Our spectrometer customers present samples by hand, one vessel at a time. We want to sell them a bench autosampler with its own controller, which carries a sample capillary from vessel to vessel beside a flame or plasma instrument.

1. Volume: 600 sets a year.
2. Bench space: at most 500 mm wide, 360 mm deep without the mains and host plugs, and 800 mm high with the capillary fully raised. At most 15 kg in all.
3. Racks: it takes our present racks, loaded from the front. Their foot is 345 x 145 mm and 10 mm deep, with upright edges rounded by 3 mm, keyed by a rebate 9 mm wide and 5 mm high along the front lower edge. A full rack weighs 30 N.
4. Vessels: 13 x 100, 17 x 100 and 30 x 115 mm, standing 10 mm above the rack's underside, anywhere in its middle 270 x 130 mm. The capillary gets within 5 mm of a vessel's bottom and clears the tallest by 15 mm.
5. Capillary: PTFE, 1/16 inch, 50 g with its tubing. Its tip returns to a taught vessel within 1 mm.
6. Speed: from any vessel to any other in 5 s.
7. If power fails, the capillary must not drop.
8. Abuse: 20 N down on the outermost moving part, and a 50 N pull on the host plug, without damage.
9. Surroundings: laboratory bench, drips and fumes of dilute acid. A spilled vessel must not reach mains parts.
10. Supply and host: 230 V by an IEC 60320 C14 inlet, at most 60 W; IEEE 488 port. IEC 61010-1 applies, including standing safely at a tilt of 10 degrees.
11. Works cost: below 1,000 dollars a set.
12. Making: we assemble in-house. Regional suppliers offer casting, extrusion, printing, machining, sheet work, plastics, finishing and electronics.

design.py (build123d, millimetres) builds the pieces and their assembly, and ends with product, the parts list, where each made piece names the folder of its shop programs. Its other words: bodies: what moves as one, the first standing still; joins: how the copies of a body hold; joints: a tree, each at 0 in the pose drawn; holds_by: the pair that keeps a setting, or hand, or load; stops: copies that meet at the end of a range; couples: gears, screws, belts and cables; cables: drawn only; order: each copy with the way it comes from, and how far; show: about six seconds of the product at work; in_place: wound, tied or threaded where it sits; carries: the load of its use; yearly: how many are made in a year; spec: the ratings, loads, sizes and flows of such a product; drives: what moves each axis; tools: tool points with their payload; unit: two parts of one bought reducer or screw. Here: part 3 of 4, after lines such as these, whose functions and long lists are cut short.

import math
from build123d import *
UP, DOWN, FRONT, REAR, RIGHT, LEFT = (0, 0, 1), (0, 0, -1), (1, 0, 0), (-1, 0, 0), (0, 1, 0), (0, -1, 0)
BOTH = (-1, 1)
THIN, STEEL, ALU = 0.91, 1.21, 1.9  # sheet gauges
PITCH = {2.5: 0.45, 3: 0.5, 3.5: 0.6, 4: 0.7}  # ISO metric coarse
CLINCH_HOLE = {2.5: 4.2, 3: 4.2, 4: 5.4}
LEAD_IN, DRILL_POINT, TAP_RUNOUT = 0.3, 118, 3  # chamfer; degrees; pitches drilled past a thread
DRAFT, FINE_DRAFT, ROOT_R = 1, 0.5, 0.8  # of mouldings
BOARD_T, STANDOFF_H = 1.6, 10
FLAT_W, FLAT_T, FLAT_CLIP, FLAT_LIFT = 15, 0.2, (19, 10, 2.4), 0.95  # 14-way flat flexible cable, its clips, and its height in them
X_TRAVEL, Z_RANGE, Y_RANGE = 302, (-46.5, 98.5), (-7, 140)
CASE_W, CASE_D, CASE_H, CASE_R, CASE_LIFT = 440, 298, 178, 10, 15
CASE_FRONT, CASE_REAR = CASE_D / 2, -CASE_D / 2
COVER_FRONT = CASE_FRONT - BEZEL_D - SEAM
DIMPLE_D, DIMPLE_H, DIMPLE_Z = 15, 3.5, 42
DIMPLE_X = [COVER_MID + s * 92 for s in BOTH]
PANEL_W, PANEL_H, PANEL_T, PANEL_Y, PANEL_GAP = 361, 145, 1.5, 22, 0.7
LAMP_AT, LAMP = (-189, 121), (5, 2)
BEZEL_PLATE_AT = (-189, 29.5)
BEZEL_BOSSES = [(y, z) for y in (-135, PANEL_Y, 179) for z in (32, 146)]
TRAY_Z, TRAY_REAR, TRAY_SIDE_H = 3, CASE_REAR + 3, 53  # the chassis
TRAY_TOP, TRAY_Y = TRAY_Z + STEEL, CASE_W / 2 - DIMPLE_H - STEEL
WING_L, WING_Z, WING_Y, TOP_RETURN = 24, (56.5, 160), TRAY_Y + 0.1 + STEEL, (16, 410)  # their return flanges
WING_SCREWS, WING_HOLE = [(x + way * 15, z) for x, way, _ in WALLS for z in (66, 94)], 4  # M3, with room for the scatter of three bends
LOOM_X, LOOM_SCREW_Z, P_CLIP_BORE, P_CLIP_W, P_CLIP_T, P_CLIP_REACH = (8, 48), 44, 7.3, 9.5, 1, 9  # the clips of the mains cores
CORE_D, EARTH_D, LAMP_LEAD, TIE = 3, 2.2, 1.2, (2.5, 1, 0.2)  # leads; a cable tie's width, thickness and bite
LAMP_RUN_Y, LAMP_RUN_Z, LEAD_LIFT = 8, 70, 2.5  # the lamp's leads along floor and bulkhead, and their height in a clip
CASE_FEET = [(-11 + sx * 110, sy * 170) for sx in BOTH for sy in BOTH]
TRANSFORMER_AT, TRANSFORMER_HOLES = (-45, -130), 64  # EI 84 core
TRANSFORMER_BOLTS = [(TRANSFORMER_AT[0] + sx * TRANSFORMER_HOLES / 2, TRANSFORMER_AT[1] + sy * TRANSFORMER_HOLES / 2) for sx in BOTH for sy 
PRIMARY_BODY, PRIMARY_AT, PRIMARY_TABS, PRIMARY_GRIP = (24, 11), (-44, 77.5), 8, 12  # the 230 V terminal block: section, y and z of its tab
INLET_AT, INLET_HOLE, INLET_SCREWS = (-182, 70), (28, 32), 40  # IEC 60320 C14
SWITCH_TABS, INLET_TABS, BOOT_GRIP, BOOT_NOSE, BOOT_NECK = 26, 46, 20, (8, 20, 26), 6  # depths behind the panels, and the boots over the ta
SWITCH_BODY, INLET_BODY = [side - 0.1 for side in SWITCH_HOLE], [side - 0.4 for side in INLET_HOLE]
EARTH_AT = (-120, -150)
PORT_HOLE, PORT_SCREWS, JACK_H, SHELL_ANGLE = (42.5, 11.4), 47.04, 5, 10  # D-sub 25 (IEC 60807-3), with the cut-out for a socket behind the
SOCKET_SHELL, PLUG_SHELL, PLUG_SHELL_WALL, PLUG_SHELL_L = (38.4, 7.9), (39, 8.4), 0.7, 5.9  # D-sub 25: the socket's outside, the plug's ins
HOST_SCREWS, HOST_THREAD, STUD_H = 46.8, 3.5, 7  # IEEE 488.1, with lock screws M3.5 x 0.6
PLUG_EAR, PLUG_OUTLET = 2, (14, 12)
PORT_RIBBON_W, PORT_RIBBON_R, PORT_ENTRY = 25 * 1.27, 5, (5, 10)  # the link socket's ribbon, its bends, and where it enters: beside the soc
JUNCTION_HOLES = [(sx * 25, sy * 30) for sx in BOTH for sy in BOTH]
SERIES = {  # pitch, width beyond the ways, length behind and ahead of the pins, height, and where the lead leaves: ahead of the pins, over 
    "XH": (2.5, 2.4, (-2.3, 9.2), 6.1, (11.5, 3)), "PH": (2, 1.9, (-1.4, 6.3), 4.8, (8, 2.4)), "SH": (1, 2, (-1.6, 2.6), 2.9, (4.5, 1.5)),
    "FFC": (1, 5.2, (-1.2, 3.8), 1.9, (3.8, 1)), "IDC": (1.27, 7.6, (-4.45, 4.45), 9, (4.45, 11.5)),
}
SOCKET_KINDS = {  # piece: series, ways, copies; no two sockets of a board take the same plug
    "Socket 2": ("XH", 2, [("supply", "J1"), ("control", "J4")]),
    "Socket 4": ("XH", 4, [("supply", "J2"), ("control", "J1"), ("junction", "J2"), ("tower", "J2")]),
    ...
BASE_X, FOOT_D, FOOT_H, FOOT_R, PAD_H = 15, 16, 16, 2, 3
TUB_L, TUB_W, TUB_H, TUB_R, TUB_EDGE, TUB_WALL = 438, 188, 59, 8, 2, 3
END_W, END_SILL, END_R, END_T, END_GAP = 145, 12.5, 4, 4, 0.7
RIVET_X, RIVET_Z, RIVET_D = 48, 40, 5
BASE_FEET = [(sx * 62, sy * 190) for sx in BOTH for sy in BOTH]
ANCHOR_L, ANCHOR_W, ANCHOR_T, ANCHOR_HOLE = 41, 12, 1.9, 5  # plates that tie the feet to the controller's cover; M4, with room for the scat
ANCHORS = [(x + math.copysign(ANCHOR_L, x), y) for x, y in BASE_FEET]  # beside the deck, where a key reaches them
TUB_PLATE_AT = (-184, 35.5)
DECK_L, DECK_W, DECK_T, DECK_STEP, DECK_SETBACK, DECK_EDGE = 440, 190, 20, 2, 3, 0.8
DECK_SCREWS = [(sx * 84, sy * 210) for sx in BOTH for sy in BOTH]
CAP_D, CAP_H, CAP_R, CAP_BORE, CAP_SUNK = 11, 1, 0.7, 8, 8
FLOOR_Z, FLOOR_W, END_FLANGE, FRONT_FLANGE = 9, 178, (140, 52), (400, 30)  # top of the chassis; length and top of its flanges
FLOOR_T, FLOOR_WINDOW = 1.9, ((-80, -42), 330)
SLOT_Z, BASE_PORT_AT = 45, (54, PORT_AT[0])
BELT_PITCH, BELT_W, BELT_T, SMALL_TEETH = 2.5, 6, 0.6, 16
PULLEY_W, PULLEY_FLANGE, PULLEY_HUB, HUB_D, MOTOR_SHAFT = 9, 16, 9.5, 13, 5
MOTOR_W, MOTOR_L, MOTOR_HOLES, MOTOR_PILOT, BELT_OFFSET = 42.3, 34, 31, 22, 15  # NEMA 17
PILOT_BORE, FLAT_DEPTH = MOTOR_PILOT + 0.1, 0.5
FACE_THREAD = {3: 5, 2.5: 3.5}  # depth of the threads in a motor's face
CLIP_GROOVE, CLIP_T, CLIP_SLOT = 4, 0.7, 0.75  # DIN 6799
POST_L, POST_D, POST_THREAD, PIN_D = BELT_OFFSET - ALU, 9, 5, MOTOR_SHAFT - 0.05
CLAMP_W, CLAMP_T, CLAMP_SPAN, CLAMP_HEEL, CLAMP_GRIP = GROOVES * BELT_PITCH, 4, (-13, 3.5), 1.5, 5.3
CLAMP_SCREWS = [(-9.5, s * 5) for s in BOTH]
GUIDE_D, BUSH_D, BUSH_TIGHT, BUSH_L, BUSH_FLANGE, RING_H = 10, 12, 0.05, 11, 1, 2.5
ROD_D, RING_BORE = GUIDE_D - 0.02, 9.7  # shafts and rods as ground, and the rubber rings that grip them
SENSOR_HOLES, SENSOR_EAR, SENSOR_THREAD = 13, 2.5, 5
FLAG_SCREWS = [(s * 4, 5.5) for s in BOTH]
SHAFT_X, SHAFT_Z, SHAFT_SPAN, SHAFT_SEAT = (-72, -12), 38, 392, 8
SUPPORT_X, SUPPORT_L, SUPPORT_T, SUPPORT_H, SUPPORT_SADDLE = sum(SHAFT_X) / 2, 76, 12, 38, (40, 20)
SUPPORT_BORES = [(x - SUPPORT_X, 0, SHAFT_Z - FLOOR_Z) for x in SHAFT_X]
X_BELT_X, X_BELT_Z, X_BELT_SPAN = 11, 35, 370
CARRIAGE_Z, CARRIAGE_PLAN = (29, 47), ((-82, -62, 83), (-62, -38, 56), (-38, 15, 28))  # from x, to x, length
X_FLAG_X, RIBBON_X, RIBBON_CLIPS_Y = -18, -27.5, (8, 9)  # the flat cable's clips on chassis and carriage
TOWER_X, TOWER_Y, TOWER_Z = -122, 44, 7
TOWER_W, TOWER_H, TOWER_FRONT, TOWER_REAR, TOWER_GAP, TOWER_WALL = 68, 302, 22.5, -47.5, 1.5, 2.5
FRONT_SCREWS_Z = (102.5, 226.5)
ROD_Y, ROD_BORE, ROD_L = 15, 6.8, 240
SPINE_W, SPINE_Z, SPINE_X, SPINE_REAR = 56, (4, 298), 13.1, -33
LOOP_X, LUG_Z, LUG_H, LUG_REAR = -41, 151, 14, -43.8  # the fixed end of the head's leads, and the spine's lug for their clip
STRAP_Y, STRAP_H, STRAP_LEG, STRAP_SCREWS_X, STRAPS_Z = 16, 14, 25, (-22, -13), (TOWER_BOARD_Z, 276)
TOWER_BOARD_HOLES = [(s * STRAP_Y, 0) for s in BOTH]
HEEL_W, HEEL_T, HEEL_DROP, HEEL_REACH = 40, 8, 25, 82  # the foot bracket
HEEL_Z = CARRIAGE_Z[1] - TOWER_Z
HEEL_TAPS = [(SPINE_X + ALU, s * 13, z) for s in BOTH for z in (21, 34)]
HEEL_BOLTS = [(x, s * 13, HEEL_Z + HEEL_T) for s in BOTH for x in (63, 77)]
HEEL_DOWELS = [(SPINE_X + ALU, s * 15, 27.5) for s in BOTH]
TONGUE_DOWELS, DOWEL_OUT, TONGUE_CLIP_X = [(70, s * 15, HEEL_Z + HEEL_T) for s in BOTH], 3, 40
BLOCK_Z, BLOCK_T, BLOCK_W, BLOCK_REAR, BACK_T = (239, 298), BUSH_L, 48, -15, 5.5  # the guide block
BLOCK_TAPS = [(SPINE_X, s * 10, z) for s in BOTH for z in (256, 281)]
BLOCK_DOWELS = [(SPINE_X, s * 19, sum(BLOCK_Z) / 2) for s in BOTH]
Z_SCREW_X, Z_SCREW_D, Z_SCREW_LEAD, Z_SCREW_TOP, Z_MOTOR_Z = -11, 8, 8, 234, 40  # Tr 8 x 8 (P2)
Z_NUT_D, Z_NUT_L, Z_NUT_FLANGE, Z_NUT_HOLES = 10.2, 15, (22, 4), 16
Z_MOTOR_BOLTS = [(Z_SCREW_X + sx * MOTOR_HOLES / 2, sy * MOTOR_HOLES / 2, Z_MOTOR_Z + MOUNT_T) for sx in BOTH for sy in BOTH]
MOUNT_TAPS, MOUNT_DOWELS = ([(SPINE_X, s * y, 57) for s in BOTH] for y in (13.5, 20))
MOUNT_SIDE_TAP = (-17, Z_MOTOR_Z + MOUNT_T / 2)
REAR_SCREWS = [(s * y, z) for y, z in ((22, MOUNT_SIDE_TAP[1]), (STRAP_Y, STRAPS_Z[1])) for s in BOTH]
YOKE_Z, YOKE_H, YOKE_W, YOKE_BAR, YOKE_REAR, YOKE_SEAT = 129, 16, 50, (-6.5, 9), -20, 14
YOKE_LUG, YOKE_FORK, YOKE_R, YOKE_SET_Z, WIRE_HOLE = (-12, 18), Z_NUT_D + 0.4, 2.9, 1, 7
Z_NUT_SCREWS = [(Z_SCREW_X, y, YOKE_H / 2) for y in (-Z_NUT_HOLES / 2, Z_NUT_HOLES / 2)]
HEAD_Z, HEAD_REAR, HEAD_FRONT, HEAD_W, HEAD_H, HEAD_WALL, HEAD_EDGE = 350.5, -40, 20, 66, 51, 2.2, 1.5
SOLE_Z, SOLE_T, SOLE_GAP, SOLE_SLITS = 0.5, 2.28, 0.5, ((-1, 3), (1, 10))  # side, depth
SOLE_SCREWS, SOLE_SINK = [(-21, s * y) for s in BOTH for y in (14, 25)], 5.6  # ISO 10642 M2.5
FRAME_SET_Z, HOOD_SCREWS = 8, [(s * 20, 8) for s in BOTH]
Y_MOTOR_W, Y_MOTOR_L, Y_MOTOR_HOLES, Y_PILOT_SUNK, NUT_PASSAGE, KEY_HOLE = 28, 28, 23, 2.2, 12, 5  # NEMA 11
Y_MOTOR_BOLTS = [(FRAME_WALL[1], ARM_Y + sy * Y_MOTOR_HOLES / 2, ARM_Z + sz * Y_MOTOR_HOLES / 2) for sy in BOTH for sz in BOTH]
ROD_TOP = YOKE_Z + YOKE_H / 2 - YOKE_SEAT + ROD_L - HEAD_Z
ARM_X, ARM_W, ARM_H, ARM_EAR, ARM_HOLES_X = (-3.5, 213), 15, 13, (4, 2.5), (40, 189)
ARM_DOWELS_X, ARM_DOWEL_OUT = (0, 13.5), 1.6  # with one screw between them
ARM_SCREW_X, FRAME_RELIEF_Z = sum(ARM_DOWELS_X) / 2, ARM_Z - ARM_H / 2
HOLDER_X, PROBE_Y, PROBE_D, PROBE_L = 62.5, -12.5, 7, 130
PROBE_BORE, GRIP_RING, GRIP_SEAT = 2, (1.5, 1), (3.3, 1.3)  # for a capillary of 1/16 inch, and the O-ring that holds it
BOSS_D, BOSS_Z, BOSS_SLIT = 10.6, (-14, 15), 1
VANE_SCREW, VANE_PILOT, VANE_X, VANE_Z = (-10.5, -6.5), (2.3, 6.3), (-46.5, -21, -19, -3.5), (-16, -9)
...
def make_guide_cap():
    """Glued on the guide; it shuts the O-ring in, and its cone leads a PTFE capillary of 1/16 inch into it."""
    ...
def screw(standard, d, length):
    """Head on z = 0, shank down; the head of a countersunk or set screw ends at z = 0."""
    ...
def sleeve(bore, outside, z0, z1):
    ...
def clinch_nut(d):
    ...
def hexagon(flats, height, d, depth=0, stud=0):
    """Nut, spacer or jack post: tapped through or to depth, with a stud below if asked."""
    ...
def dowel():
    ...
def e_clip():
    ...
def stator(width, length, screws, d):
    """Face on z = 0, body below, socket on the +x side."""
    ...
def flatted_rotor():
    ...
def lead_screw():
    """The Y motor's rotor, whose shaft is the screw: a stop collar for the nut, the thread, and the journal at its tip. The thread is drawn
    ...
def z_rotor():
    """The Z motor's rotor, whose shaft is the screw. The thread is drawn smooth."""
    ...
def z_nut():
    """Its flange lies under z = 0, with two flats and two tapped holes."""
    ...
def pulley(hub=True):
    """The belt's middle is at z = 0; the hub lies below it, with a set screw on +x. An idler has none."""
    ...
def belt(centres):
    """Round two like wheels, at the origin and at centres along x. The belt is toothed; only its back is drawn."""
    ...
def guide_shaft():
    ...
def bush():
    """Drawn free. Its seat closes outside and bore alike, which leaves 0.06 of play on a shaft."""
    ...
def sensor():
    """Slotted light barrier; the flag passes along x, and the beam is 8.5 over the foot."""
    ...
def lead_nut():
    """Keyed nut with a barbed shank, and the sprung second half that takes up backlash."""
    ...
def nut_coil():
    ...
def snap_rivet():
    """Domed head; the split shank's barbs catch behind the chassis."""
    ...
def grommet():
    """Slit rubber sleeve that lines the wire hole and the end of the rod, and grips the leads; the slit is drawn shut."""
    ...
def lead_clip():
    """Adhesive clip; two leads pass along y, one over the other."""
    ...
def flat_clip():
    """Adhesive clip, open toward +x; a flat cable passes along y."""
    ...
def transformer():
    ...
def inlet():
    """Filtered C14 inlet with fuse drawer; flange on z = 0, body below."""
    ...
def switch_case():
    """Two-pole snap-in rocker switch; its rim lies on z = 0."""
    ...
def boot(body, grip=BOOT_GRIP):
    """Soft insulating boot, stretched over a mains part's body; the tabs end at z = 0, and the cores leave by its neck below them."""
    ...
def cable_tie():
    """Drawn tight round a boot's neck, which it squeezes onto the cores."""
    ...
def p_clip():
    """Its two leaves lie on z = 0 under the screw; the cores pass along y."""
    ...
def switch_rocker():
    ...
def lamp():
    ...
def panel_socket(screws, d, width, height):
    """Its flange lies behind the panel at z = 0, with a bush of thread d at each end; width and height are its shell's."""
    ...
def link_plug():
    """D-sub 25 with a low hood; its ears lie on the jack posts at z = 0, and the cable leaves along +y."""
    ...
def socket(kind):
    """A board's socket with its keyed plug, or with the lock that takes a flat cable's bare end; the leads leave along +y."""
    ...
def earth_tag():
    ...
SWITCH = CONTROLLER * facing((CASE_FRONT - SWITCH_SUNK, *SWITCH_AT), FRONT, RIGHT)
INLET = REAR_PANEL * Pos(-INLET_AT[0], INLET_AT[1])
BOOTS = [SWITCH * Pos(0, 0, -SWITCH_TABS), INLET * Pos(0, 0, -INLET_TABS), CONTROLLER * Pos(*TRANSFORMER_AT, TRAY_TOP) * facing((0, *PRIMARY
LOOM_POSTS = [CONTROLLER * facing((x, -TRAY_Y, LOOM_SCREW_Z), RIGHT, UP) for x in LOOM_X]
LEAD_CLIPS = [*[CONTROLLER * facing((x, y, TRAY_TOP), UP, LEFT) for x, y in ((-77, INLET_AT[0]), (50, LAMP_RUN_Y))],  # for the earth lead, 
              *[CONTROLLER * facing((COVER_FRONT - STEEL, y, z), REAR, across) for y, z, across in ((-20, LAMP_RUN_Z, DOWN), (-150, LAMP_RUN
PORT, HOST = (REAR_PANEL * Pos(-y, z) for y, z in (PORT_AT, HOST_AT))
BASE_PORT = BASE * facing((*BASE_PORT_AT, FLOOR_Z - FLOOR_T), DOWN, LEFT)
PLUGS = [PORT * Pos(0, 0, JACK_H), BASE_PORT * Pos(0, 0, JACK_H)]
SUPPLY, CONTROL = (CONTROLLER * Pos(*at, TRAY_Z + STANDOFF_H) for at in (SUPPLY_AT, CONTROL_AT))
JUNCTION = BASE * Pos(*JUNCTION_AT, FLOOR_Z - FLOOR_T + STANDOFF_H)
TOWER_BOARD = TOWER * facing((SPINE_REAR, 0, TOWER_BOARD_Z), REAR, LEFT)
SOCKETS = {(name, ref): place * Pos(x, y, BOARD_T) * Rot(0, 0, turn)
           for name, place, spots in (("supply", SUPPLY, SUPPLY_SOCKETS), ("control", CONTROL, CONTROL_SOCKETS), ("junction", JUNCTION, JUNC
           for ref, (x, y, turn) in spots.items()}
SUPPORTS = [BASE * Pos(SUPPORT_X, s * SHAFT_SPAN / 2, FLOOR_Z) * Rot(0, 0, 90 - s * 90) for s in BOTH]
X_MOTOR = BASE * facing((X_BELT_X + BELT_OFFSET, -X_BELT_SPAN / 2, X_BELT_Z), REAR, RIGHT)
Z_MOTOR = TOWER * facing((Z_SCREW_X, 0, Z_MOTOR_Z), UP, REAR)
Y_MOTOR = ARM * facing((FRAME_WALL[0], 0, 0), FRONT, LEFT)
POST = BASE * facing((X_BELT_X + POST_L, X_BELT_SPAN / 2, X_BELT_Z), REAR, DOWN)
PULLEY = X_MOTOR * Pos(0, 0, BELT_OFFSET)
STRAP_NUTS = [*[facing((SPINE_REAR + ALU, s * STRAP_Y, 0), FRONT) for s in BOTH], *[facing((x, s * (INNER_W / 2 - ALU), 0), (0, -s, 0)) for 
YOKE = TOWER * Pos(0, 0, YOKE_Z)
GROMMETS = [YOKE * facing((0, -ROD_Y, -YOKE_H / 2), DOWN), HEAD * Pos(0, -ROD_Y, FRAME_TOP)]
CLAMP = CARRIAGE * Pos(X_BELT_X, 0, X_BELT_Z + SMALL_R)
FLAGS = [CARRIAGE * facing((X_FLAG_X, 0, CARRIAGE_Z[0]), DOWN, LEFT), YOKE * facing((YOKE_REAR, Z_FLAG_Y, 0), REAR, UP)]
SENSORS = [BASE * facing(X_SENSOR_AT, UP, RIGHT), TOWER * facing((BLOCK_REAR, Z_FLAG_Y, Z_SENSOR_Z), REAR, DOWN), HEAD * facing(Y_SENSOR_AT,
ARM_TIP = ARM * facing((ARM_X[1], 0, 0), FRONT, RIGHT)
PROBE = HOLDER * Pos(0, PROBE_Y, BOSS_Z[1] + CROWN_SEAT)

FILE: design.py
CLIPS = [BASE * Pos(RIBBON_X, RIBBON_CLIPS_Y[0], FLOOR_Z), CARRIAGE * facing((RIBBON_X, RIBBON_CLIPS_Y[1], CARRIAGE_Z[1]), UP, REAR),
         TOWER * facing((TONGUE_CLIP_X, 0, HEEL_Z + HEEL_T), UP, RIGHT), Z_MOTOR * facing((MOTOR_W / 2, 0, -MOTOR_L / 3), FRONT, RIGHT)]
DOWELS = [*[CARRIAGE * facing((x, y, z + DOWEL_OUT), DOWN) for x, y, z in CARRIAGE_DOWELS], *[TOWER * facing((SPINE_X - LEAD_IN, y, z), FRONT) for _, y, z in HEEL_DOWELS],
          *[TOWER * facing((x - BACK_T, y, z), FRONT) for x, y, z in MOUNT_DOWELS + BLOCK_DOWELS], *[ARM * facing((x, ARM_W / 2 - ARM_DOWEL_OUT, 0), RIGHT) for x in ARM_DOWELS_X]]

if __name__ == "__main__":
    button_m3, button_m3_long, button_m4, button_m4_long = screw("ISO7380", 3, 6), screw("ISO7380", 3, 8), screw("ISO7380", 4, 6), screw("ISO7380", 4, 10)
    nut_m3, nut_m4, standoff = clinch_nut(3), clinch_nut(4), sleeve(3, CLINCH_HOLE[3], 0, STANDOFF_H)
    name_plate, port_socket, jack_post, plug = make_name_plate(), panel_socket(PORT_SCREWS, 3, *SOCKET_SHELL), hexagon(5, JACK_H, 3, 4.6, 5.5), link_plug()
    motor = stator(MOTOR_W, MOTOR_L, MOTOR_HOLES, 3)
    guide_bush, buffer_ring, clip = bush(), sleeve(RING_BORE, 14, 0, RING_H), e_clip()
    sides = list(zip(BOTH, (LEFT, RIGHT)))
    assembly = Compound(children=[
        CONTROLLER * make_controller_chassis(),  # Controller chassis-1
        *[CONTROLLER * Pos(x, y, TRAY_TOP) * nut_m4 for x, y in CASE_FEET],  # Clinch nut M4
        *[CONTROLLER * facing((x, y, TRAY_Z), DOWN) * nut_m4 for x, y in TRANSFORMER_BOLTS],  # Clinch nut M4
        *[CONTROLLER * facing((x, s * (TRAY_Y - STEEL), DIMPLE_Z), (0, -s, 0)) * nut_m4 for s in BOTH for x in DIMPLE_X],  # Clinch nut M4
        *[INLET * facing((x, 0, -STEEL), DOWN) * nut_m3 for x in span(INLET_SCREWS)],  # Clinch nut M3
        *[CONTROLLER * Pos(x, y, TRAY_Z) * standoff for x, y in BOARD_POSTS],  # Standoff
        CONTROLLER * Pos(*EARTH_AT, TRAY_Z) * turned((0, 0), (2, 0), (2, 11.5), (1.55, 12), (0, 12)),  # Earth stud-1
        CONTROLLER * Pos(*EARTH_AT, TRAY_TOP) * Rot(0, 0, -45) * earth_tag(),  # Earth tag-1
        CONTROLLER * Pos(*EARTH_AT, TRAY_TOP + 0.8) * sleeve(4.3, 8, 0, 0.5),  # Lock washer-1
        CONTROLLER * Pos(*EARTH_AT, TRAY_TOP + 1.3) * hexagon(7, 3.2, 4),  # Earth nut-1
        *[CONTROLLER * Pos(x, y, TRAY_Z) * turned((2.2, 0), (12, 0), (10, -CASE_LIFT - TRAY_Z), (4.5, -CASE_LIFT - TRAY_Z), (4.5, -5), (2.2, -5)) for x, y in CASE_FEET],  # Controller foot
        *[CONTROLLER * facing((x, y, TRAY_Z - 5), DOWN) * button_m4_long for x, y in CASE_FEET],  # Controller foot screw
        CONTROLLER * Pos(*TRANSFORMER_AT, TRAY_TOP) * transformer(),  # Transformer-1
        *[CONTROLLER * Pos(x, y, TRAY_TOP + 2) * button_m4 for x, y in TRANSFORMER_BOLTS],  # Transformer screw
        INLET * inlet(),  # Mains inlet-1
        *[INLET * Pos(x, 0, 3) * button_m3 for x in span(INLET_SCREWS)],  # Inlet screw
        BOOTS[1] * boot(INLET_BODY),  # Inlet boot-1
        SUPPLY * make_supply_board(),  # Supply board-1
        CONTROL * make_control_board(),  # Control board-1
        *[CONTROLLER * Pos(x, y, TRAY_Z + STANDOFF_H + BOARD_T) * button_m3 for x, y in BOARD_POSTS],  # Board screw
        PORT * Pos(0, 0, -STEEL) * port_socket,  # Link socket-1
        HOST * Pos(0, 0, -STEEL) * panel_socket(HOST_SCREWS, HOST_THREAD, 37, 12.2),  # Host socket-1
        *[place * Pos(x, 0) * jack_post for place in (PORT, BASE_PORT) for x in span(PORT_SCREWS)],  # Jack post
        *[HOST * Pos(x, 0) * hexagon(6, STUD_H, HOST_THREAD, STUD_H - 1, 5.5) for x in span(HOST_SCREWS)],  # Lock stud
        CONTROLLER * make_bezel(),  # Bezel-1
        *[CONTROLLER * facing((COVER_FRONT - STEEL, y, z), REAR) * screw("TAPPING", 3.5, 13) for y, z in BEZEL_BOSSES],  # Bezel screw
        CONTROLLER * facing((CASE_FRONT - PANEL_T, PANEL_Y, CASE_H / 2), FRONT, RIGHT) * make_front_panel(),  # Front panel-1
        SWITCH * switch_case(),  # Mains switch-1
        SWITCH * switch_rocker(),  # Rocker-1
        BOOTS[0] * boot(SWITCH_BODY),  # Switch boot-1
        CONTROLLER * facing((CASE_FRONT - 1, *LAMP_AT), FRONT, RIGHT) * lamp(),  # Lamp-1
        CONTROLLER * facing((CASE_FRONT, *BEZEL_PLATE_AT), FRONT, RIGHT) * name_plate,  # Name plate-1
        CONTROLLER * make_controller_cover(),  # Controller cover-1
        *[CONTROLLER * facing((x, s * (CASE_W / 2 - DIMPLE_H), DIMPLE_Z), out) * Rot(0, 0, 45) * screw("ISO1580", 4, 6) for s, out in sides for x in DIMPLE_X],  # Cover screw

        BASE * make_base_housing(),  # Base housing-1
        BASE * Pos(TUB_W / 2, TUB_PLATE_AT[0], TUB_H) * Rot(0, FINE_DRAFT, 0) * facing((0, 0, TUB_PLATE_AT[1] - TUB_H), FRONT, RIGHT) * name_plate,  # Name plate-2
        *[BASE * Pos(x, y) * Rot(0, 0, 90 - math.copysign(90, x)) * make_anchor_plate() for x, y in BASE_FEET],  # Anchor plate
        *[BASE * Pos(x, y) * button_m4_long for x, y in ANCHORS],  # Anchor screw
        *[BASE * Pos(x, y, -ANCHOR_T) * make_foot() for x, y in BASE_FEET],  # Foot
        *[BASE * Pos(x, y, -FOOT_H) * turned((0, 0), (5, 0), (4.2, -PAD_H), (0, -PAD_H)) for x, y in BASE_FEET],  # Foot pad
        *[BASE * Pos(x, y, FLOOR_Z) * screw("ISO7380", 4, 20) for x, y in BASE_FEET],  # Foot screw
        BASE * make_base_chassis(),  # Base chassis-1
        *[BASE * facing((x, y, FLOOR_Z - FLOOR_T), DOWN) * nut_m4 for x, y in BRACKET_BOLTS],  # Clinch nut M4
        *[BASE * Pos(x, y, FLOOR_Z - FLOOR_T) * standoff for x, y in JUNCTION_POSTS],  # Standoff
        *[BASE * Pos(x, y, FLOOR_Z - FLOOR_T) * sleeve(2.5, CLINCH_HOLE[2.5], 0, STANDOFF_H) for x, y in X_SENSOR_POSTS],  # Sensor standoff
        *[BASE * Pos(x, y, FLOOR_Z) * hexagon(7, TUB_H - FLOOR_Z, 4) for x, y in DECK_SCREWS],  # Deck post
        *[BASE * facing((x, y, FLOOR_Z - FLOOR_T), DOWN) * button_m4_long for x, y in DECK_SCREWS + SUPPORT_BOLTS],  # Chassis screw
        *[BASE * facing((0, s * (TUB_L / 2 - END_T), TUB_H), out, (-s, 0, 0)) * make_end_plate() for s, out in sides],  # End plate
        *[BASE * facing((x, s * TUB_L / 2, RIVET_Z), out) * snap_rivet() for s, out in sides for x in span(2 * RIVET_X)],  # Snap rivet
        BASE * Pos(0, 0, TUB_H) * make_deck(),  # Deck-1
        *[BASE * Pos(x, y, TUB_H + DECK_T - CAP_SUNK) * screw("ISO7380", 4, 20) for x, y in DECK_SCREWS],  # Deck screw
        *[BASE * Pos(x, y, TUB_H + DECK_T) * make_deck_cap() for x, y in DECK_SCREWS],  # Deck cap
        JUNCTION * make_junction_board(),  # Junction board-1
        *[JUNCTION * Pos(x, y, BOARD_T) * button_m3 for x, y in JUNCTION_HOLES],  # Board screw
        BASE_PORT * Pos(0, 0, -FLOOR_T) * port_socket,  # Link socket-2
        *[place * plug for place in PLUGS],  # Link plug
        *[place * Pos(x, 0, PLUG_EAR) * button_m3 for place in PLUGS for x in span(PORT_SCREWS)],  # Plug screw
        *[SOCKETS[key] * socket("Socket 2") for key in SOCKET_KINDS["Socket 2"][2]],  # Socket 2
        *[SOCKETS[key] * socket("Socket 4") for key in SOCKET_KINDS["Socket 4"][2]],  # Socket 4
        *[SOCKETS[key] * socket("Sensor socket") for key in SOCKET_KINDS["Sensor socket"][2]],  # Sensor socket
        *[SOCKETS[key] * socket("Y motor socket") for key in SOCKET_KINDS["Y motor socket"][2]],  # Y motor socket
        *[SOCKETS[key] * socket("Y sensor socket") for key in SOCKET_KINDS["Y sensor socket"][2]],  # Y sensor socket
        *[SOCKETS[key] * socket("Flat cable socket") for key in SOCKET_KINDS["Flat cable socket"][2]],  # Flat cable socket
        *[SOCKETS[key] * socket("Header 24") for key in SOCKET_KINDS["Header 24"][2]],  # Header 24
        *[SOCKETS[key] * socket("Header 26") for key in SOCKET_KINDS["Header 26"][2]],  # Header 26

        *[place * make_shaft_support() for place in SUPPORTS],  # Shaft support
        *[BASE * facing((x, -SHAFT_SPAN / 2 - SHAFT_SEAT, SHAFT_Z), RIGHT) * guide_shaft() for x in SHAFT_X],  # X shaft
        *[place * facing((x, SUPPORT_T, z), RIGHT) * button_m4_long for place in SUPPORTS for x, _, z in SUPPORT_BORES],  # Shaft screw
        *[BASE * facing((SHAFT_X[0], s * SHAFT_SPAN / 2, SHAFT_Z), (0, -s, 0)) * buffer_ring for s in BOTH],  # Buffer ring
        CARRIAGE * make_carriage(),  # Carriage-1
        *[CARRIAGE * facing((SHAFT_X[0], s * CARRIAGE_PLAN[0][2] / 2, SHAFT_Z), out) * guide_bush for s, out in sides],  # Bush
        CARRIAGE * facing((SHAFT_X[1], CARRIAGE_PLAN[2][2] / 2, SHAFT_Z), RIGHT) * guide_bush,  # Bush-3
        BASE * Pos(X_BELT_X + BELT_OFFSET, -X_BELT_SPAN / 2, FLOOR_Z) * make_motor_bracket(),  # Motor bracket-1
        BASE * Pos(X_BELT_X + BELT_OFFSET, X_BELT_SPAN / 2, FLOOR_Z) * make_idler_bracket(),  # Idler bracket-1
        *[BASE * Pos(x, y, FLOOR_Z + ALU) * button_m4 for x, y in BRACKET_BOLTS],  # Bracket screw
        X_MOTOR * motor,  # X motor-1
        X_MOTOR * flatted_rotor(),  # X rotor-1
        *[X_MOTOR * Pos(x, y, ALU) * button_m3 for x in span(MOTOR_HOLES) for y in span(MOTOR_HOLES)],  # X motor screw
        PULLEY * pulley(),  # Small pulley-1
        PULLEY * facing((MOTOR_SHAFT / 2 - FLAT_DEPTH + 4, 0, 2.5 - PULLEY_HUB), FRONT) * screw("ISO4026", 3, 4),  # Pulley screw-1
        POST * make_idler_post(),  # Idler post-1
        POST * Pos(0, 0, POST_L) * pulley(hub=False),  # Idler-1
        POST * Pos(0, 0, POST_L + PULLEY_W / 2 + 0.12) * clip,  # E-clip-1
        POST * facing((0, 0, -ALU), DOWN) * button_m3,  # Post screw-1
        BASE * facing((X_BELT_X, -X_BELT_SPAN / 2, X_BELT_Z), FRONT, RIGHT) * belt(X_BELT_SPAN),  # X belt-1
        CLAMP * make_belt_clamp(),  # Belt clamp-1
        *[CLAMP * Pos(x, y, BELT_T + CLAMP_GRIP) * screw("ISO4762", 3, 10) for x, y in CLAMP_SCREWS],  # Clamp screw
        *[place * make_flag() for place in FLAGS],  # Flag
        *[place * Pos(x, y, THIN) * button_m3 for place in FLAGS for x, y in FLAG_SCREWS],  # Flag screw
        *[place * sensor() for place in SENSORS],  # Home sensor
        *[place * Pos(0, y, SENSOR_EAR) * screw("ISO4762", 2.5, 6) for place in SENSORS for y in span(SENSOR_HOLES)],  # Sensor screw
        *[place * flat_clip() for place in CLIPS],  # Flat cable clip
        *[place * dowel() for place in DOWELS],  # Dowel

        TOWER * make_foot_bracket(),  # Foot bracket-1
        *[TOWER * Pos(spot) * screw("ISO7380", 4, 16) for spot in HEEL_BOLTS],  # Tower screw
        TOWER * make_spine(),  # Spine-1
        *[TOWER * facing((SPINE_X, y, z), REAR) * button_m4_long for _, y, z in HEEL_TAPS],  # Spine screw
        *[TOWER * facing((SPINE_X, 0, z), REAR) * nut_m3 for z in FRONT_SCREWS_Z],  # Clinch nut M3
        *[TOWER * Pos(0, 0, z) * make_cross_strap() for z in STRAPS_Z],  # Cross strap
        *[TOWER * Pos(0, 0, z) * place * nut_m3 for z in STRAPS_Z for place in STRAP_NUTS],  # Clinch nut M3
        *[TOWER * facing((x, s * SPINE_W / 2, z), out) * button_m3 for s, out in sides for z in STRAPS_Z for x in STRAP_SCREWS_X],  # Strap screw
        TOWER * facing((LOOP_X, ALU - SPINE_W / 2, LUG_Z), RIGHT, FRONT) * lead_clip(),  # Lead clip-1
        TOWER * make_guide_block(),  # Guide block-1
        *[TOWER * facing((0, y, z), out) * guide_bush for z, out in zip(BLOCK_Z, (DOWN, UP)) for y in span(2 * ROD_Y)],  # Bush
        *[TOWER * facing((x + ALU, y, z), FRONT) * button_m3_long for x, y, z in BLOCK_TAPS],  # Guide screw
        TOWER * make_drive_block(),  # Drive block-1
        *[TOWER * facing((x + ALU, y, z), FRONT) * button_m3_long for x, y, z in MOUNT_TAPS],  # Drive screw
        *[TOWER * facing((MOUNT_SIDE_TAP[0], s * SPINE_W / 2, MOUNT_SIDE_TAP[1]), out) * button_m3_long for s, out in sides],  # Drive screw
        Z_MOTOR * motor,  # Z motor-1
        Z_MOTOR * z_rotor(),  # Z rotor-1
        *[TOWER * Pos(spot) * screw("ISO7380", 3, 10) for spot in Z_MOTOR_BOLTS],  # Z motor screw
        TOWER_BOARD * make_tower_board(),  # Tower board-1
        *[TOWER_BOARD * Pos(x, y, BOARD_T) * button_m3 for x, y in TOWER_BOARD_HOLES],  # Board screw
        TOWER * make_front_cover(),  # Front cover-1
        *[TOWER * facing((TOWER_FRONT, 0, z), FRONT) * screw("ISO10642", 3, 12) for z in FRONT_SCREWS_Z],  # Front cover screw
        TOWER * make_rear_cover(),  # Rear cover-1
        *[TOWER * facing((SPINE_REAR - TOWER_WALL, y, z), REAR) * button_m3 for y, z in REAR_SCREWS],  # Rear cover screw

        YOKE * make_yoke(),  # Yoke-1
        YOKE * Pos(Z_SCREW_X, 0, -YOKE_H / 2) * z_nut(),  # Z nut-1
        *[YOKE * Pos(spot) * screw("ISO7380", 3, 20) for spot in Z_NUT_SCREWS],  # Z nut screw
        *[HEAD * Pos(0, y, ROD_TOP - ROD_L) * make_lift_rod() for y in span(2 * ROD_Y)],  # Lift rod
        *[place * facing((0, s * (ROD_Y + ROD_D / 2 + 5), z), out) * screw("ISO4026", 4, 5) for place, z in ((YOKE, YOKE_SET_Z), (HEAD, FRAME_SET_Z)) for s, out in sides],  # Rod screw
        *[place * Pos(0, y, z) * buffer_ring for place, z in ((YOKE, YOKE_H / 2), (HEAD, SOLE_Z - RING_H)) for y in span(2 * ROD_Y)],  # Buffer ring
        HEAD * make_head_plate(),  # Head plate-1
        *[HEAD * facing((x, y, SOLE_Z), DOWN) * screw("ISO10642", 2.5, 8) for x, y in SOLE_SCREWS],  # Head plate screw
        HEAD * make_head_frame(),  # Head frame-1
        *[place * grommet() for place in GROMMETS],  # Grommet
        HEAD * make_head_cover(),  # Head cover-1
        *[HEAD * facing((HEAD_REAR, y, z), REAR) * button_m3_long for y, z in HOOD_SCREWS],  # Head cover screw
        Y_MOTOR * stator(Y_MOTOR_W, Y_MOTOR_L, Y_MOTOR_HOLES, 2.5),  # Y motor-1
        Y_MOTOR * lead_screw(),  # Lead screw-1
        *[HEAD * facing(spot, FRONT) * screw("ISO4762", 2.5, 8) for spot in Y_MOTOR_BOLTS],  # Y motor screw
        ARM * make_arm(),  # Arm-1
        ARM * facing((ARM_SCREW_X, ARM_W / 2 - THIN, 0), LEFT) * screw("ISO7380", 4, 8),  # Arm screw-1
        ARM_TIP * make_end_bush(),  # End bush-1
        ARM_TIP * Pos(0, 0, -THIN - 0.07 - CLIP_T) * clip,  # E-clip-2
        HOLDER * make_probe_holder(),  # Probe holder-1
        HOLDER * facing((0, 0, 0), FRONT, LEFT) * lead_nut(),  # Lead nut-1
        HOLDER * facing((-31, 0, 0), FRONT, LEFT) * nut_coil(),  # Nut coil-1
        HOLDER * make_y_flag(),  # Y flag-1
        HOLDER * facing((*VANE_SCREW, BOSS_Z[0] - THIN), DOWN) * screw("TAPPING", 2.9, 6.5),  # Y flag screw-1
        PROBE * make_probe_guide(),  # Probe guide-1
        PROBE * Pos(0, 0, GRIP_RING[1] / 2 - GRIP_SEAT[1]) * Torus(sum(GRIP_RING) / 2, GRIP_RING[1] / 2),  # Grip ring-1
        HOLDER * Pos(0, PROBE_Y, BOSS_Z[1]) * make_guide_cap(),  # Guide cap-1

        *[CONTROLLER * facing((x, s * (TRAY_Y - STEEL), z), (0, -s, 0)) * nut_m3 for s in BOTH for x, z in WING_SCREWS],  # Clinch nut M3
        *[CONTROLLER * facing((x, s * WING_Y, z), out) * button_m3 for s, out in sides for x, z in WING_SCREWS],  # Wall screw
        BOOTS[2] * boot(PRIMARY_BODY, PRIMARY_TABS + PRIMARY_GRIP),  # Transformer boot-1
        *[place * cable_tie() for place in BOOTS],  # Cable tie
        *[place * standoff for place in LOOM_POSTS],  # Standoff
        *[place * Pos(0, 0, STANDOFF_H) * p_clip() for place in LOOM_POSTS],  # Mains clip
        *[place * Pos(0, 0, STANDOFF_H + 2 * P_CLIP_T) * button_m3_long for place in LOOM_POSTS],  # Mains clip screw

        *[place * lead_clip() for place in LEAD_CLIPS],  # Lead clip
    ])


# The product

def copies(name, first, last=None):
    """Names of a piece's copies: the first so many, or from first to last."""
    return [f"{name}-{n}" for n in (range(first, last + 1) if last else range(1, first + 1))]


def sockets_on(board_name):
    return [f"{kind}-{n}" for kind, (_, _, keys) in SOCKET_KINDS.items() for n, (name, _) in enumerate(keys, 1) if name == board_name]


def world(place, point=(0, 0, 0)):
    return [round(v, 3) for v in (place * Pos(point)).position]


def made(name, material, finish):
    return {name: {"folder": name.lower().replace(" ", "_"), "material": material, "finish": finish}}


def thread(d, start, end, male=False):
    return {"male": male, "d": d, "pitch": PITCH[d], "from": list(start), "to": list(end)}


def unit(name, grams, finish, material=None, threads=None):
    return {"bought": name, "grams": grams, "finish": finish, **({"material": material} if material else {}), **({"threads": threads} if threads else {})}


def face_threads(screws, d):
    return [thread(d, (x, y, 0), (x, y, -FACE_THREAD[d])) for x in span(screws) for y in span(screws)]


def joined(names, to, how):
    return [[name, to, how] for name in names]


def put(names, way=UP, travel=30, **more):
    return {"put": [names] if isinstance(names, str) else names, "from": list(way), "travel": travel, **more}


def first(*names):
    return {"put": list(names)}


def group(name, *steps):
    return {"group": name, "steps": list(steps)}


def run(body, place, radius, *corners):
    """A cable's way along straight lines from corner to corner, with each corner rounded to radius."""
    points = [Vector(world(place, c)) for c in corners]
    ways = [(b - a).normalized() for a, b in zip(points, points[1:])]
    through = [(points[0], ways[0])]
    for corner, a, b in zip(points[1:], ways, ways[1:]):
        reach = radius * math.tan(math.radians(a.get_angle(b)) / 2)
        through += [(corner - a * reach, a), (corner + b * reach, b)]
    through.append((points[-1], ways[-1]))
    kept = [now for before, now in zip([None, *through], through) if not before or (now[0] - before[0]).length > 0.2]
    return [[body, [round(v, 2) for v in point], [round(v, 3) for v in way]] for point, way in kept]


def mouth(place, board_name, ref, ahead=0):
    """Where a lead leaves a board's socket, or so far ahead of it, in the coordinates of place."""
    out, high = next(SERIES[series][-1] for series, _, keys in SOCKET_KINDS.values() if (board_name, ref) in keys)
    return tuple(world(place.inverse() * SOCKETS[board_name, ref], (0, out + ahead, high)))


def cable(d, finish, *runs):
    return {"d": d, "finish": finish, "through": [point for way in runs for point in way]}


def abreast(corners, offset):
    """Corners of a way that runs beside another; offset holds at its start, and turns with it."""
    points, offset = [Vector(c) for c in corners], Vector(offset)
    ways = [(b - a).normalized() for a, b in zip(points, points[1:])]
    beside = [points[0] + offset]
    for corner, way, then in zip(points[1:], ways, [*ways[1:], ways[-1]]):
        offset -= way * offset.dot(way + then) / way.dot(way + then)
        beside.append(corner + offset)
    return [tuple(point) for point in beside]


def in_boot(place, *corners):
    """Corners that are given about a boot, in the controller's coordinates."""
    return [world(CONTROLLER.inverse() * place, corner) for corner in corners]


def mains_cores():
    """Live and neutral from the inlet to the switch and back to the primary, all four through the two clips; and the earth lead."""
    (switch, supply, primary), r, cores = BOOTS, CORE_D / 2, []
    throat, clear = 3 - BOOT_NOSE[1], -BOOT_NOSE[2] - 12
    tab = lambda place, u, v: in_boot(place, (u, v, 0), (u, v, -4))
    _, y, z = world(CONTROLLER.inverse() * LOOM_POSTS[0], (P_CLIP_REACH, 0, STANDOFF_H + P_CLIP_T + P_CLIP_BORE / 2))
    loom = [*in_boot(switch, (0, 0, throat), (0, 0, clear)), (LOOM_X[1] + 16, y, z), (LOOM_X[0] - 14, y, z)]
    feed = [*abreast(loom, (0, 0, -r)), *in_boot(supply, (0, r, clear), (0, r, throat))]
    back = [*abreast(loom, (0, 0, r)), *in_boot(primary, (0, 0, clear), (0, 0, throat))]
    for s, colour in zip(BOTH, ("brown plastic", "blue plastic")):
        for way, row, end in ((feed, -5, tab(supply, -s * 7, 4)), (back, 5, tab(primary, s * PRIMARY_BODY[0] / 4, 0))):
            cores.append(cable(CORE_D, colour, run("frame", CONTROLLER, 3 * CORE_D, *tab(switch, s * 5, row), *abreast(way, (0, s * r, 0)), *end[::-1])))
    earth, tag = [*tab(supply, 0, 8), *in_boot(supply, (0, -r, throat), (0, -r, clear))], (EARTH_AT[0] + 9.9, EARTH_AT[1] - 9.9, TRAY_TOP + LEAD_LIFT)
    x, y, _ = earth[-1]
    return [*cores, cable(EARTH_D, "green plastic", run("frame", CONTROLLER, 7, *earth, (x, y, tag[2]), (tag[0] + tag[1] - y, y, tag[2]), tag))]


def head_lead(d, ref, beside, lift, *in_head):
    """From the tower board through the spine's clip, round a hanging loop of radius 21, and up through the left lift rod, which its small plug passes.
    beside: its place in the rod; lift: its height in the clip."""
    start, rod, clip = mouth(TOWER, "tower", ref), Vector(0, beside - ROD_Y), Vector(LOOP_X, ALU - SPINE_W / 2 + lift)
    radius, under = (rod - clip).length / 2, YOKE_Z - YOKE_H / 2
    level = under - 3 + Z_RANGE[0] / 2  # the loop moves half as far as the yoke
    return cable(d, "black plastic",
                 run("tower", TOWER, 3 * d, start, mouth(TOWER, "tower", ref, start[2] - LUG_Z - 23), (clip.X, clip.Y, LUG_Z + 6), (clip.X, clip.Y, LUG_Z - 5)),
                 run("tower", TOWER, radius, (clip.X, clip.Y, level), (clip.X, clip.Y, level - radius), (rod.X, rod.Y, level - radius), (rod.X, rod.Y, level)),
                 run("head", TOWER, 3 * d, (rod.X, rod.Y, under - 1), *[(u, v, w + HEAD_Z) for u, v, w in in_head]))


def flat_cable():
    """From the junction board along the floor, round a rolling loop of radius 19 onto the carriage, over the foot bracket, through the spine, under the Z motor and up to the tower board.
    It is folded once under the floor's clip and once under the carriage's."""
    low, high, tongue = FLOOR_Z + FLAT_LIFT, CARRIAGE_Z[1] + FLAT_LIFT, HEEL_Z + HEEL_T + FLAT_LIFT
    radius, leaves = (high - low) / 2, RIBBON_CLIPS_Y[1] + FLAT_CLIP[1] / 2
    turn = (X_TRAVEL / 2 + CARRIAGE_Y) / 2 + leaves + 1  # the loop moves half as far as the carriage
    x, y, z = mouth(BASE, "junction", "J4")
    fold_x, web, under, back = RIBBON_X - TOWER_X, SPINE_X - 1, Z_MOTOR_Z - MOTOR_L - 1.2, Z_SCREW_X - MOTOR_W / 2 - FLAT_LIFT
    return cable(FLAT_T, "#7f9fc0 plastic",
                 run("frame", BASE, 2, (x, y, z), (x - 5, y, z), (x - 12, y, low), (RIBBON_X, y, low), (RIBBON_X, RIBBON_CLIPS_Y[0] + FLAT_CLIP[1] / 2, low)),
                 run("frame", BASE, radius, (RIBBON_X, turn, low), (RIBBON_X, turn + radius, low), (RIBBON_X, turn + radius, high), (RIBBON_X, turn, high)),
                 run("tower", TOWER, 1.2, world(TOWER.inverse() * CARRIAGE, (RIBBON_X, leaves, high)), (fold_x, 0, high - TOWER_Z), (HEEL_REACH + 1.5, 0, high - TOWER_Z), (HEEL_REACH + 1.5, 0, tongue),
                     (web, 0, tongue), (web, 0, under), (back - 6, 0, under), (back - 6, 0, under + 10), (back, 0, under + 17), (back, 0, Z_MOTOR_Z - 5),
                     (back - 1.5, 0, Z_MOTOR_Z), mouth(TOWER, "tower", "J1", 10), mouth(TOWER, "tower", "J1")))


def base_ribbon():
    """From the junction board to the link socket, whose row lies square to the header's: over the socket it is folded toward the front, and loops back into its side."""
    (x, y), start, (side, depth) = BASE_PORT_AT, mouth(BASE, "junction", "J1"), PORT_ENTRY
    front, high, low = x + PORT_RIBBON_W / 2 + PORT_RIBBON_R, start[2], FLOOR_Z + depth
    return cable(0.9, "grey plastic", run("frame", BASE, PORT_RIBBON_R, start, (x, y, high), (front, y, high), (front, y, low), (x + side, y, low)))


def lamp_leads():
    """From the control board through four clips, along the floor and the bulkhead, to the lamp's anode and cathode."""
    (x, y, z), (lamp_y, lamp_z) = mouth(CONTROLLER, "control", "J4"), LAMP_AT
    floor, wall = TRAY_TOP + LEAD_LIFT, COVER_FRONT - STEEL - LEAD_LIFT
    way = [(x, y - 8, z), (x, LAMP_RUN_Y, z), (x + 20, LAMP_RUN_Y, z), (x + 45, LAMP_RUN_Y, floor), (wall, LAMP_RUN_Y, floor), (wall, LAMP_RUN_Y, LAMP_RUN_Z),
           (wall, lamp_y, LAMP_RUN_Z), (wall, lamp_y, lamp_z), (wall + 6, lamp_y, lamp_z)]
    return [cable(LAMP_LEAD, colour, run("frame", CONTROLLER, 4, (x + u, y, z), *abreast(way, (s * LAMP_LEAD / 2, 0, 0)), (CASE_FRONT - 17, lamp_y + u, lamp_z)))
            for s, u, colour in zip(BOTH, span(2.54), ("red plastic", "black plastic"))]


GREY, BLUE, CREAM, AMBER = "#c4c5c0 paint", "#8296c4 paint", "#e6dcab plastic", "#dcb95e plastic"
MOTOR = "two-phase stepper motor NEMA 17, 42 x 34, 1.8 deg, 0.26 Nm, 24 V 1 A"
Z_DRIVE = MOTOR + ", with lead screw Tr 8 x 8 and greased flange nut"
Y_DRIVE = "two-phase stepper motor NEMA 11, 28 x 28, 0.045 Nm, 24 V 0.6 A, with stainless lead screw 5 x 10 and PET anti-backlash nut"
MAINS_SWITCH = "two-pole rocker switch 250 V 6 A, snap-in 22 x 19"
SET_SCREW_HOLE = [thread(3, (HUB_D / 2, 0, 2.5 - PULLEY_HUB), (2, 0, 2.5 - PULLEY_HUB))]
TURN_PER_MM = 360 / (SMALL_TEETH * BELT_PITCH)
Z_MOTOR_SOCKET = world(TOWER.inverse() * Z_MOTOR, (MOTOR_W / 2 + 3, -6, 3 - MOTOR_L))
LINK_Z, LINK_X = CASE_H + 3.6, TRAY_REAR - JACK_H - PLUG_OUTLET[1]

product = {
    "name": "Spectrometer autosampler with controller",
    "yearly": 600,
    "pieces": {
        **made("Controller chassis", "galvanised steel DX51D", GREY),  # both chassis are left bare at earth contacts
        **made("Controller cover", "steel DC01", GREY),
        **made("Bezel", "ABS V0", GREY),
        **made("Front panel", "ABS V0", GREY),
        **made("Name plate", "PET", "#5f7396 plastic"),
        **made("Supply board", "FR4", "green plastic"),
        **made("Control board", "FR4", "green plastic"),
        **made("Junction board", "FR4", "green plastic"),
        **made("Tower board", "FR4", "green plastic"),
        **made("Base housing", "ABS", GREY),
        **made("End plate", "ABS", GREY),
        **made("Base chassis", "galvanised steel DX51D", GREY),
        **made("Deck", "PP", "#cdcfcc plastic"),
        **made("Deck cap", "PP", "#cdcfcc plastic"),
        **made("Foot", "PVC", "#b9bab2 plastic"),
        **made("Anchor plate", "stainless steel 304", "stainless steel"),
        **made("Shaft support", "aluminium 6061-T6", "aluminium"),  # all pieces of aluminium are anodised, with their fits masked
        **made("Carriage", "aluminium 6061-T6", "aluminium"),
        **made("Belt clamp", "aluminium 6061-T6", "aluminium"),
        **made("Motor bracket", "aluminium 5052-H32", "aluminium"),
        **made("Idler bracket", "aluminium 5052-H32", "aluminium"),
        **made("Idler post", "stainless steel 303", "stainless steel"),
        **made("Flag", "stainless steel 304", "stainless steel"),
        **made("Foot bracket", "aluminium 6061-T6", "aluminium"),
        **made("Spine", "aluminium 5052-H32", "aluminium"),
        **made("Cross strap", "aluminium 5052-H32", "aluminium"),
        **made("Guide block", "aluminium 6061-T6", "aluminium"),
        **made("Drive block", "aluminium 6061-T6", "aluminium"),
        **made("Yoke", "aluminium 6061-T6", "aluminium"),
        **made("Lift rod", "stainless steel 304", "stainless steel"),
        **made("Front cover", "ABS", BLUE),
        **made("Rear cover", "ABS", GREY),
        **made("Head plate", "aluminium 5052-H32", "aluminium"),
        **made("Head frame", "aluminium 6061-T6", "aluminium"),
        **made("Head cover", "ABS", GREY),
        **made("Arm", "stainless steel 304", "stainless steel"),
        **made("End bush", "PET", "#d8d8d0 plastic"),
        **made("Probe holder", "PET", CREAM),
        **made("Y flag", "stainless steel 304", "stainless steel"),
        **made("Probe guide", "PPSU", AMBER),
        **made("Guide cap", "PPSU", AMBER),
        **{name: {"bought": size} for size, names in {
            "CLINCH M3": ["Clinch nut M3"], "CLINCH M4": ["Clinch nut M4"], "STANDOFF M3x10": ["Standoff"], "STANDOFF M2.5x10": ["Sensor standoff"],
            "STUD M4x12": ["Earth stud"], "ISO4032 M4": ["Earth nut"], "DIN6799 4": ["E-clip"], "FOOT 10x3": ["Foot pad"],
            "ISO2338 4x8": ["Dowel"], "ORING 1.5x1": ["Grip ring"], "ISO4762 M2.5x6": ["Sensor screw"],
            "ISO7380 M3x6": ["Board screw", "Plug screw", "X motor screw", "Post screw", "Flag screw", "Strap screw", "Rear cover screw", "Inlet screw", "Wall screw"],
            "ISO7380 M3x8": ["Guide screw", "Drive screw", "Head cover screw", "Mains clip screw"], "ISO7380 M3x10": ["Z motor screw"], "ISO7380 M3x20": ["Z nut screw"],
            "ISO7380 M4x6": ["Bracket screw", "Transformer screw"], "ISO7380 M4x8": ["Arm screw"],
            "ISO7380 M4x10": ["Controller foot screw", "Chassis screw", "Shaft screw", "Spine screw"],
            "ISO7380 M4x16": ["Tower screw"], "ISO7380 M4x20": ["Foot screw", "Deck screw"],
            "ISO4762 M2.5x8": ["Y motor screw"], "ISO4762 M3x10": ["Clamp screw"],
            "ISO4026 M3x4": ["Pulley screw"], "ISO4026 M4x5": ["Rod screw"],  # these and all screws of the drives go in with threadlocker
            "TAPPING 3.5x13": ["Bezel screw"], "TAPPING 2.9x6.5": ["Y flag screw"],
        }.items() for name in names},
        "Head plate screw": {"bought": "ISO10642 M2.5x8", "finish": "stainless steel"},
        "Front cover screw": {"bought": "ISO10642 M3x12", "finish": "stainless steel"},
        "Anchor screw": {"bought": "ISO7380 M4x10", "finish": "stainless steel"},
        "Cover screw": unit("slotted pan head screw ISO 1580 M4x6", 1.3, "chrome", "mild steel S235", [thread(4, (0, 0, 0), (0, 0, -6), True)]),
        "Earth tag": unit("crimp ring terminal M4", 1, "brass", "brass C260"),
        "Lock washer": unit("serrated lock washer DIN 6798 A 4.3", 0.14, "zinc steel", "spring steel"),  # its teeth are drawn flat
        "Controller foot": unit("screw-on rubber foot 24 x 18", 8, "black rubber", "rubber"),
        "Transformer": unit("safety transformer EI 84, 230 V to 16 V, 60 VA, with thermal fuse", 1650, "#b88a2e plastic"),
        "Mains inlet": unit("IEC 60320 C14 inlet 250 V with filter and fuse T 0.5 A", 55, "black plastic"),
        "Mains switch": unit(MAINS_SWITCH, 9, "black plastic", "PA6 V0"),
        "Rocker": unit(MAINS_SWITCH, 2, "black plastic", "PA6 V0"),
        "Switch boot": unit("soft PVC insulating boot for a rocker switch 22 x 19", 7, "black rubber", "TPE"),
        "Inlet boot": unit("soft PVC insulating boot for a C14 inlet", 11, "black rubber", "TPE"),
        "Transformer boot": unit("soft PVC insulating boot for a terminal block 24 x 11", 6, "black rubber", "TPE"),
        "Cable tie": unit("nylon cable tie 100 x 2.5", 0.2, "white plastic", "PA6"),
        "Mains clip": unit("nylon P-clip for a bundle of 7.3, hole M3", 0.6, "white plastic", "PA6"),
        "Lamp": unit("rectangular LED 5 x 2, green, 10 mA", 0.2, "#1d3020 plastic", "acrylic"),
        "Link socket": unit("D-sub 25 panel socket", 12, "zinc steel", threads=[thread(3, (x, 0, 0), (x, 0, -4)) for x in span(PORT_SCREWS)]),
        "Host socket": unit("IEEE 488 panel socket, 24 ways", 14, "zinc steel", threads=[thread(HOST_THREAD, (x, 0, 0), (x, 0, -4)) for x in span(HOST_SCREWS)]),
        "Lock stud": unit("IEEE 488 stud standoff M3.5 x 0.6", 1.8, "blackened steel", "mild steel S235", [thread(HOST_THREAD, (0, 0, 0), (0, 0, -5.5), True), thread(HOST_THREAD, (0, 0, STUD_H), (0, 0, 1))]),
        "Jack post": unit("jack post M3", 1, "brass", "brass C360", [thread(3, (0, 0, 0), (0, 0, -5.5), True), thread(3, (0, 0, JACK_H), (0, 0, JACK_H - 4.6))]),
        "Link plug": unit("D-sub 25 plug with low angled hood", 25, "#a9aaa6 plastic"),
        "Socket 2": unit("JST XH 2-way header with plug, 3 A", 0.6, "white plastic"),
        "Socket 4": unit("JST XH 4-way header with plug, 3 A", 1, "white plastic"),
        "Sensor socket": unit("JST PH 3-way header with plug, 2 A", 0.4, "white plastic"),
        "Y motor socket": unit("JST SH 4-way header with plug, 1 A", 0.1, "white plastic"),
        "Y sensor socket": unit("JST SH 3-way header with plug, 1 A", 0.1, "white plastic"),
        "Flat cable socket": unit("14-way locking socket for flat flexible cable, pitch 1, 1 A", 0.4, "white plastic"),
        "Header 24": unit("24-way ribbon header with plug, 2 A", 6, "black plastic"),
        "Header 26": unit("26-way ribbon header with plug, 2 A", 6, "black plastic"),
        "Deck post": unit("hexagon spacer M4 x 50", 4, "aluminium", "aluminium 6061-T6", [thread(4, (0, 0, 0), (0, 0, 20)), thread(4, (0, 0, TUB_H - FLOOR_Z), (0, 0, TUB_H - FLOOR_Z - 20))]),
        "Snap rivet": unit("nylon snap rivet 5 with domed head", 0.3, "#c9cac6 plastic", "PA6"),
        "X shaft": unit("ground stainless shaft 10 f7 x 408, both ends tapped M4", 248, "stainless steel", "stainless steel 420",
                        [thread(4, (0, 0, z), (0, 0, z + way * 10)) for z, way in ((0, 1), (SHAFT_SPAN + 2 * SHAFT_SEAT, -1))]),
        "Bush": unit("flanged PET plain bush 10 x 12 x 12, flange 15, bore E10 when pressed into 12 H7", 0.6, "#4a4a48 plastic", "PET"),
        "Buffer ring": unit("rubber buffer ring for a shaft of 10, 14 x 2.5", 0.2, "#26241a rubber", "rubber NBR"),
        "X motor": unit(MOTOR, 175, "blackened steel", threads=face_threads(MOTOR_HOLES, 3)),
        "X rotor": unit(MOTOR, 45, "stainless steel"),
        "Z motor": unit(Z_DRIVE, 175, "blackened steel", threads=face_threads(MOTOR_HOLES, 3)),
        "Z rotor": unit(Z_DRIVE, 100, "stainless steel"),
        "Z nut": unit(Z_DRIVE, 7, "brass", "phosphor bronze", [thread(3, (0, y, 0), (0, y, -Z_NUT_FLANGE[1])) for y in span(Z_NUT_HOLES)]),
        "Y motor": unit(Y_DRIVE, 75, "blackened steel", threads=face_threads(Y_MOTOR_HOLES, 2.5)),
        "Lead screw": unit(Y_DRIVE, 50, "stainless steel"),
        "Lead nut": unit(Y_DRIVE, 1.2, "#3d2018 plastic", "PET"),
        "Nut coil": unit(Y_DRIVE, 0.1, "stainless steel"),
        "Small pulley": unit("timing pulley T2.5, 16 teeth, bore 5", 4, "aluminium", "aluminium 6061-T6", SET_SCREW_HOLE),
        "Idler": unit("flanged PET idler pulley T2.5, 16 teeth, plain bore 5", 1.3, "white plastic", "PET"),
        "X belt": unit("timing belt T2.5 x 780, 6 wide", 7, "black rubber", "TPU"),
        "Home sensor": unit("slotted light barrier 5 V 20 mA, slot 3", 1.5, "black plastic"),
        "Grommet": unit("slit rubber sleeve grommet for a hole of 7", 0.15, "black rubber", "rubber EPDM"),
        "Lead clip": unit("self-adhesive cable clip 10 x 10", 0.2, "white plastic", "PA6"),
        "Flat cable clip": unit("self-adhesive flat cable clip 16", 0.5, "white plastic", "PVC"),
    },
    "bodies": {
        "frame": ["Controller chassis-1"],
        "tower": ["Carriage-1", *copies("Bush", 7), "Belt clamp-1", *copies("Clamp screw", 2), "Flag-1", *copies("Flag screw", 2), *copies("Flat cable clip", 2, 4), *copies("Dowel", 8),
                  "Foot bracket-1", *copies("Tower screw", 4), "Spine-1", *copies("Spine screw", 4), *copies("Clinch nut M3", 3, 16), *copies("Cross strap", 2), *copies("Strap screw", 8), "Lead clip-1",
                  "Guide block-1", *copies("Guide screw", 4), "Drive block-1", *copies("Drive screw", 4), "Z motor-1", *copies("Z motor screw", 4),
                  "Home sensor-2", *copies("Sensor screw", 3, 4), "Tower board-1", *copies("Board screw", 13, 14), *sockets_on("tower"),
                  "Front cover-1", *copies("Front cover screw", 2), "Rear cover-1", *copies("Rear cover screw", 4)],
        "head": ["Yoke-1", "Z nut-1", *copies("Z nut screw", 2), *copies("Lift rod", 2), *copies("Rod screw", 4), *copies("Buffer ring", 3, 6), "Flag-2", *copies("Flag screw", 3, 4),
                 "Head plate-1", *copies("Head plate screw", 4), "Head frame-1", "Head cover-1", *copies("Head cover screw", 2), "Y motor-1", *copies("Y motor screw", 4),
                 "Arm-1", "Arm screw-1", *copies("Dowel", 9, 10), "End bush-1", "E-clip-2", *copies("Grommet", 2), "Home sensor-3", *copies("Sensor screw", 5, 6)],
        "holder": ["Probe holder-1", "Lead nut-1", "Nut coil-1", "Y flag-1", "Y flag screw-1", "Probe guide-1", "Grip ring-1", "Guide cap-1"],
        "x rotor": ["X rotor-1", "Small pulley-1", "Pulley screw-1"],
        "x idler": ["Idler-1"],
        "z rotor": ["Z rotor-1"],
        "lead screw": ["Lead screw-1"],
        "rocker": ["Rocker-1"],
    },
    "joins": [
        *joined([*copies("Clinch nut M4", 12), *copies("Clinch nut M3", 2), *copies("Clinch nut M3", 17, 24), *copies("Standoff", 8), *copies("Standoff", 13, 14), "Earth stud-1"],
                "Controller chassis-1", "press"),
        *joined([*copies("Clinch nut M4", 13, 16), *copies("Standoff", 9, 12), *copies("Sensor standoff", 2)], "Base chassis-1", "press"),
        *joined(copies("Clinch nut M3", 3, 4), "Spine-1", "press"),
        *joined(copies("Clinch nut M3", 5, 10), "Cross strap-1", "press"),
        *joined(copies("Clinch nut M3", 11, 16), "Cross strap-2", "press"),
        *joined(["Front panel-1", "Name plate-1", "Lamp-1"], "Bezel-1", "glue"),
        ["Mains switch-1", "Bezel-1", "snap"],
        ["Switch boot-1", "Mains switch-1", "press"],
        ["Inlet boot-1", "Mains inlet-1", "press"],
        ["Transformer boot-1", "Transformer-1", "press"],
        *[[tie, f"{part} boot-1", "tie"] for tie, part in zip(copies("Cable tie", 3), ("Switch", "Inlet", "Transformer"))],
        *joined(copies("Lead clip", 2, 6), "Controller chassis-1", "glue"),
        ["Name plate-2", "Base housing-1", "glue"],
        *[join for name in ("supply", "control", "junction", "tower") for join in joined(sockets_on(name), f"{name.capitalize()} board-1", "solder")],
        *[[pad, foot, "glue"] for pad, foot in zip(copies("Foot pad", 4), copies("Foot", 4))],
        *joined(copies("Foot pad", 4), "Controller cover-1", "rests"),
        *joined(copies("Snap rivet", 4), "Base chassis-1", "snap"),
        *joined(copies("Deck cap", 4), "Deck-1", "press"),
        *joined(copies("Bush", 3), "Carriage-1", "press"),
        *joined(copies("Bush", 4, 7), "Guide block-1", "press"),
        *[[pin, f"{('Carriage', 'Foot bracket', 'Drive block', 'Guide block', 'Head frame')[n // 2]}-1", "press"] for n, pin in enumerate(copies("Dowel", 10))],
        *joined(copies("Buffer ring", 2), "X shaft-1", "press"),
        *[[ring, f"Lift rod-{n % 2 + 1}", "press"] for n, ring in enumerate(copies("Buffer ring", 3, 6))],
        ["E-clip-1", "Idler post-1", "snap"],
        ["E-clip-2", "End bush-1", "snap"],
        ["Grommet-1", "Yoke-1", "press"],
        ["Grommet-2", "Head frame-1", "press"],
        ["Lead clip-1", "Spine-1", "glue"],
        *[[clip, f"{on}-1", "glue"] for clip, on in zip(copies("Flat cable clip", 4), ("Base chassis", "Carriage", "Foot bracket", "Z motor"))],
        ["Lead nut-1", "Probe holder-1", "press"],
        ["Probe guide-1", "Probe holder-1", "press"],  # a push fit in the slit boss, about 40 N
        ["Guide cap-1", "Probe guide-1", "glue"],
    ],
    "joints": [
        {"name": "x", "type": "slide", "on": "frame", "moves": "tower", "at": world(CARRIAGE, (SHAFT_X[0], 0, SHAFT_Z)), "axis": RIGHT, "range": X_RANGE},
        {"name": "z", "type": "slide", "on": "tower", "moves": "head", "at": world(TOWER, (0, 0, sum(BLOCK_Z) / 2)), "axis": UP, "range": Z_RANGE},
        {"name": "y", "type": "slide", "on": "head", "moves": "holder", "at": world(HOLDER), "axis": FRONT, "range": Y_RANGE},
        {"name": "x motor", "type": "hinge", "on": "frame", "moves": "x rotor", "at": world(PULLEY), "axis": REAR},
        {"name": "x idler", "type": "hinge", "on": "frame", "moves": "x idler", "at": world(POST, (0, 0, POST_L)), "axis": REAR},
        {"name": "z motor", "type": "hinge", "on": "tower", "moves": "z rotor", "at": world(Z_MOTOR), "axis": DOWN},
        {"name": "y motor", "type": "hinge", "on": "head", "moves": "lead screw", "at": world(Y_MOTOR), "axis": REAR},
        {"name": "mains switch", "type": "hinge", "on": "frame", "moves": "rocker", "at": world(SWITCH, (0, 0, -2)), "axis": LEFT, "range": [0, 20], "holds_by": ["Rocker-1", "Mains switch-1"]},
    ],
    "stops": [
        {"joint": "x", "at": X_RANGE[0], "between": ["Bush-1", "Buffer ring-1"]},
        {"joint": "x", "at": X_RANGE[1], "between": ["Bush-2", "Buffer ring-2"]},
        {"joint": "z", "at": Z_RANGE[0], "between": ["Buffer ring-5", "Front cover-1"]},
        {"joint": "z", "at": Z_RANGE[1], "between": ["Buffer ring-3", "Bush-4"]},
        {"joint": "y", "at": Y_RANGE[0], "between": ["Lead nut-1", "Lead screw-1"]},
        {"joint": "y", "at": Y_RANGE[1], "between": ["Probe holder-1", "Arm-1"]},
    ],
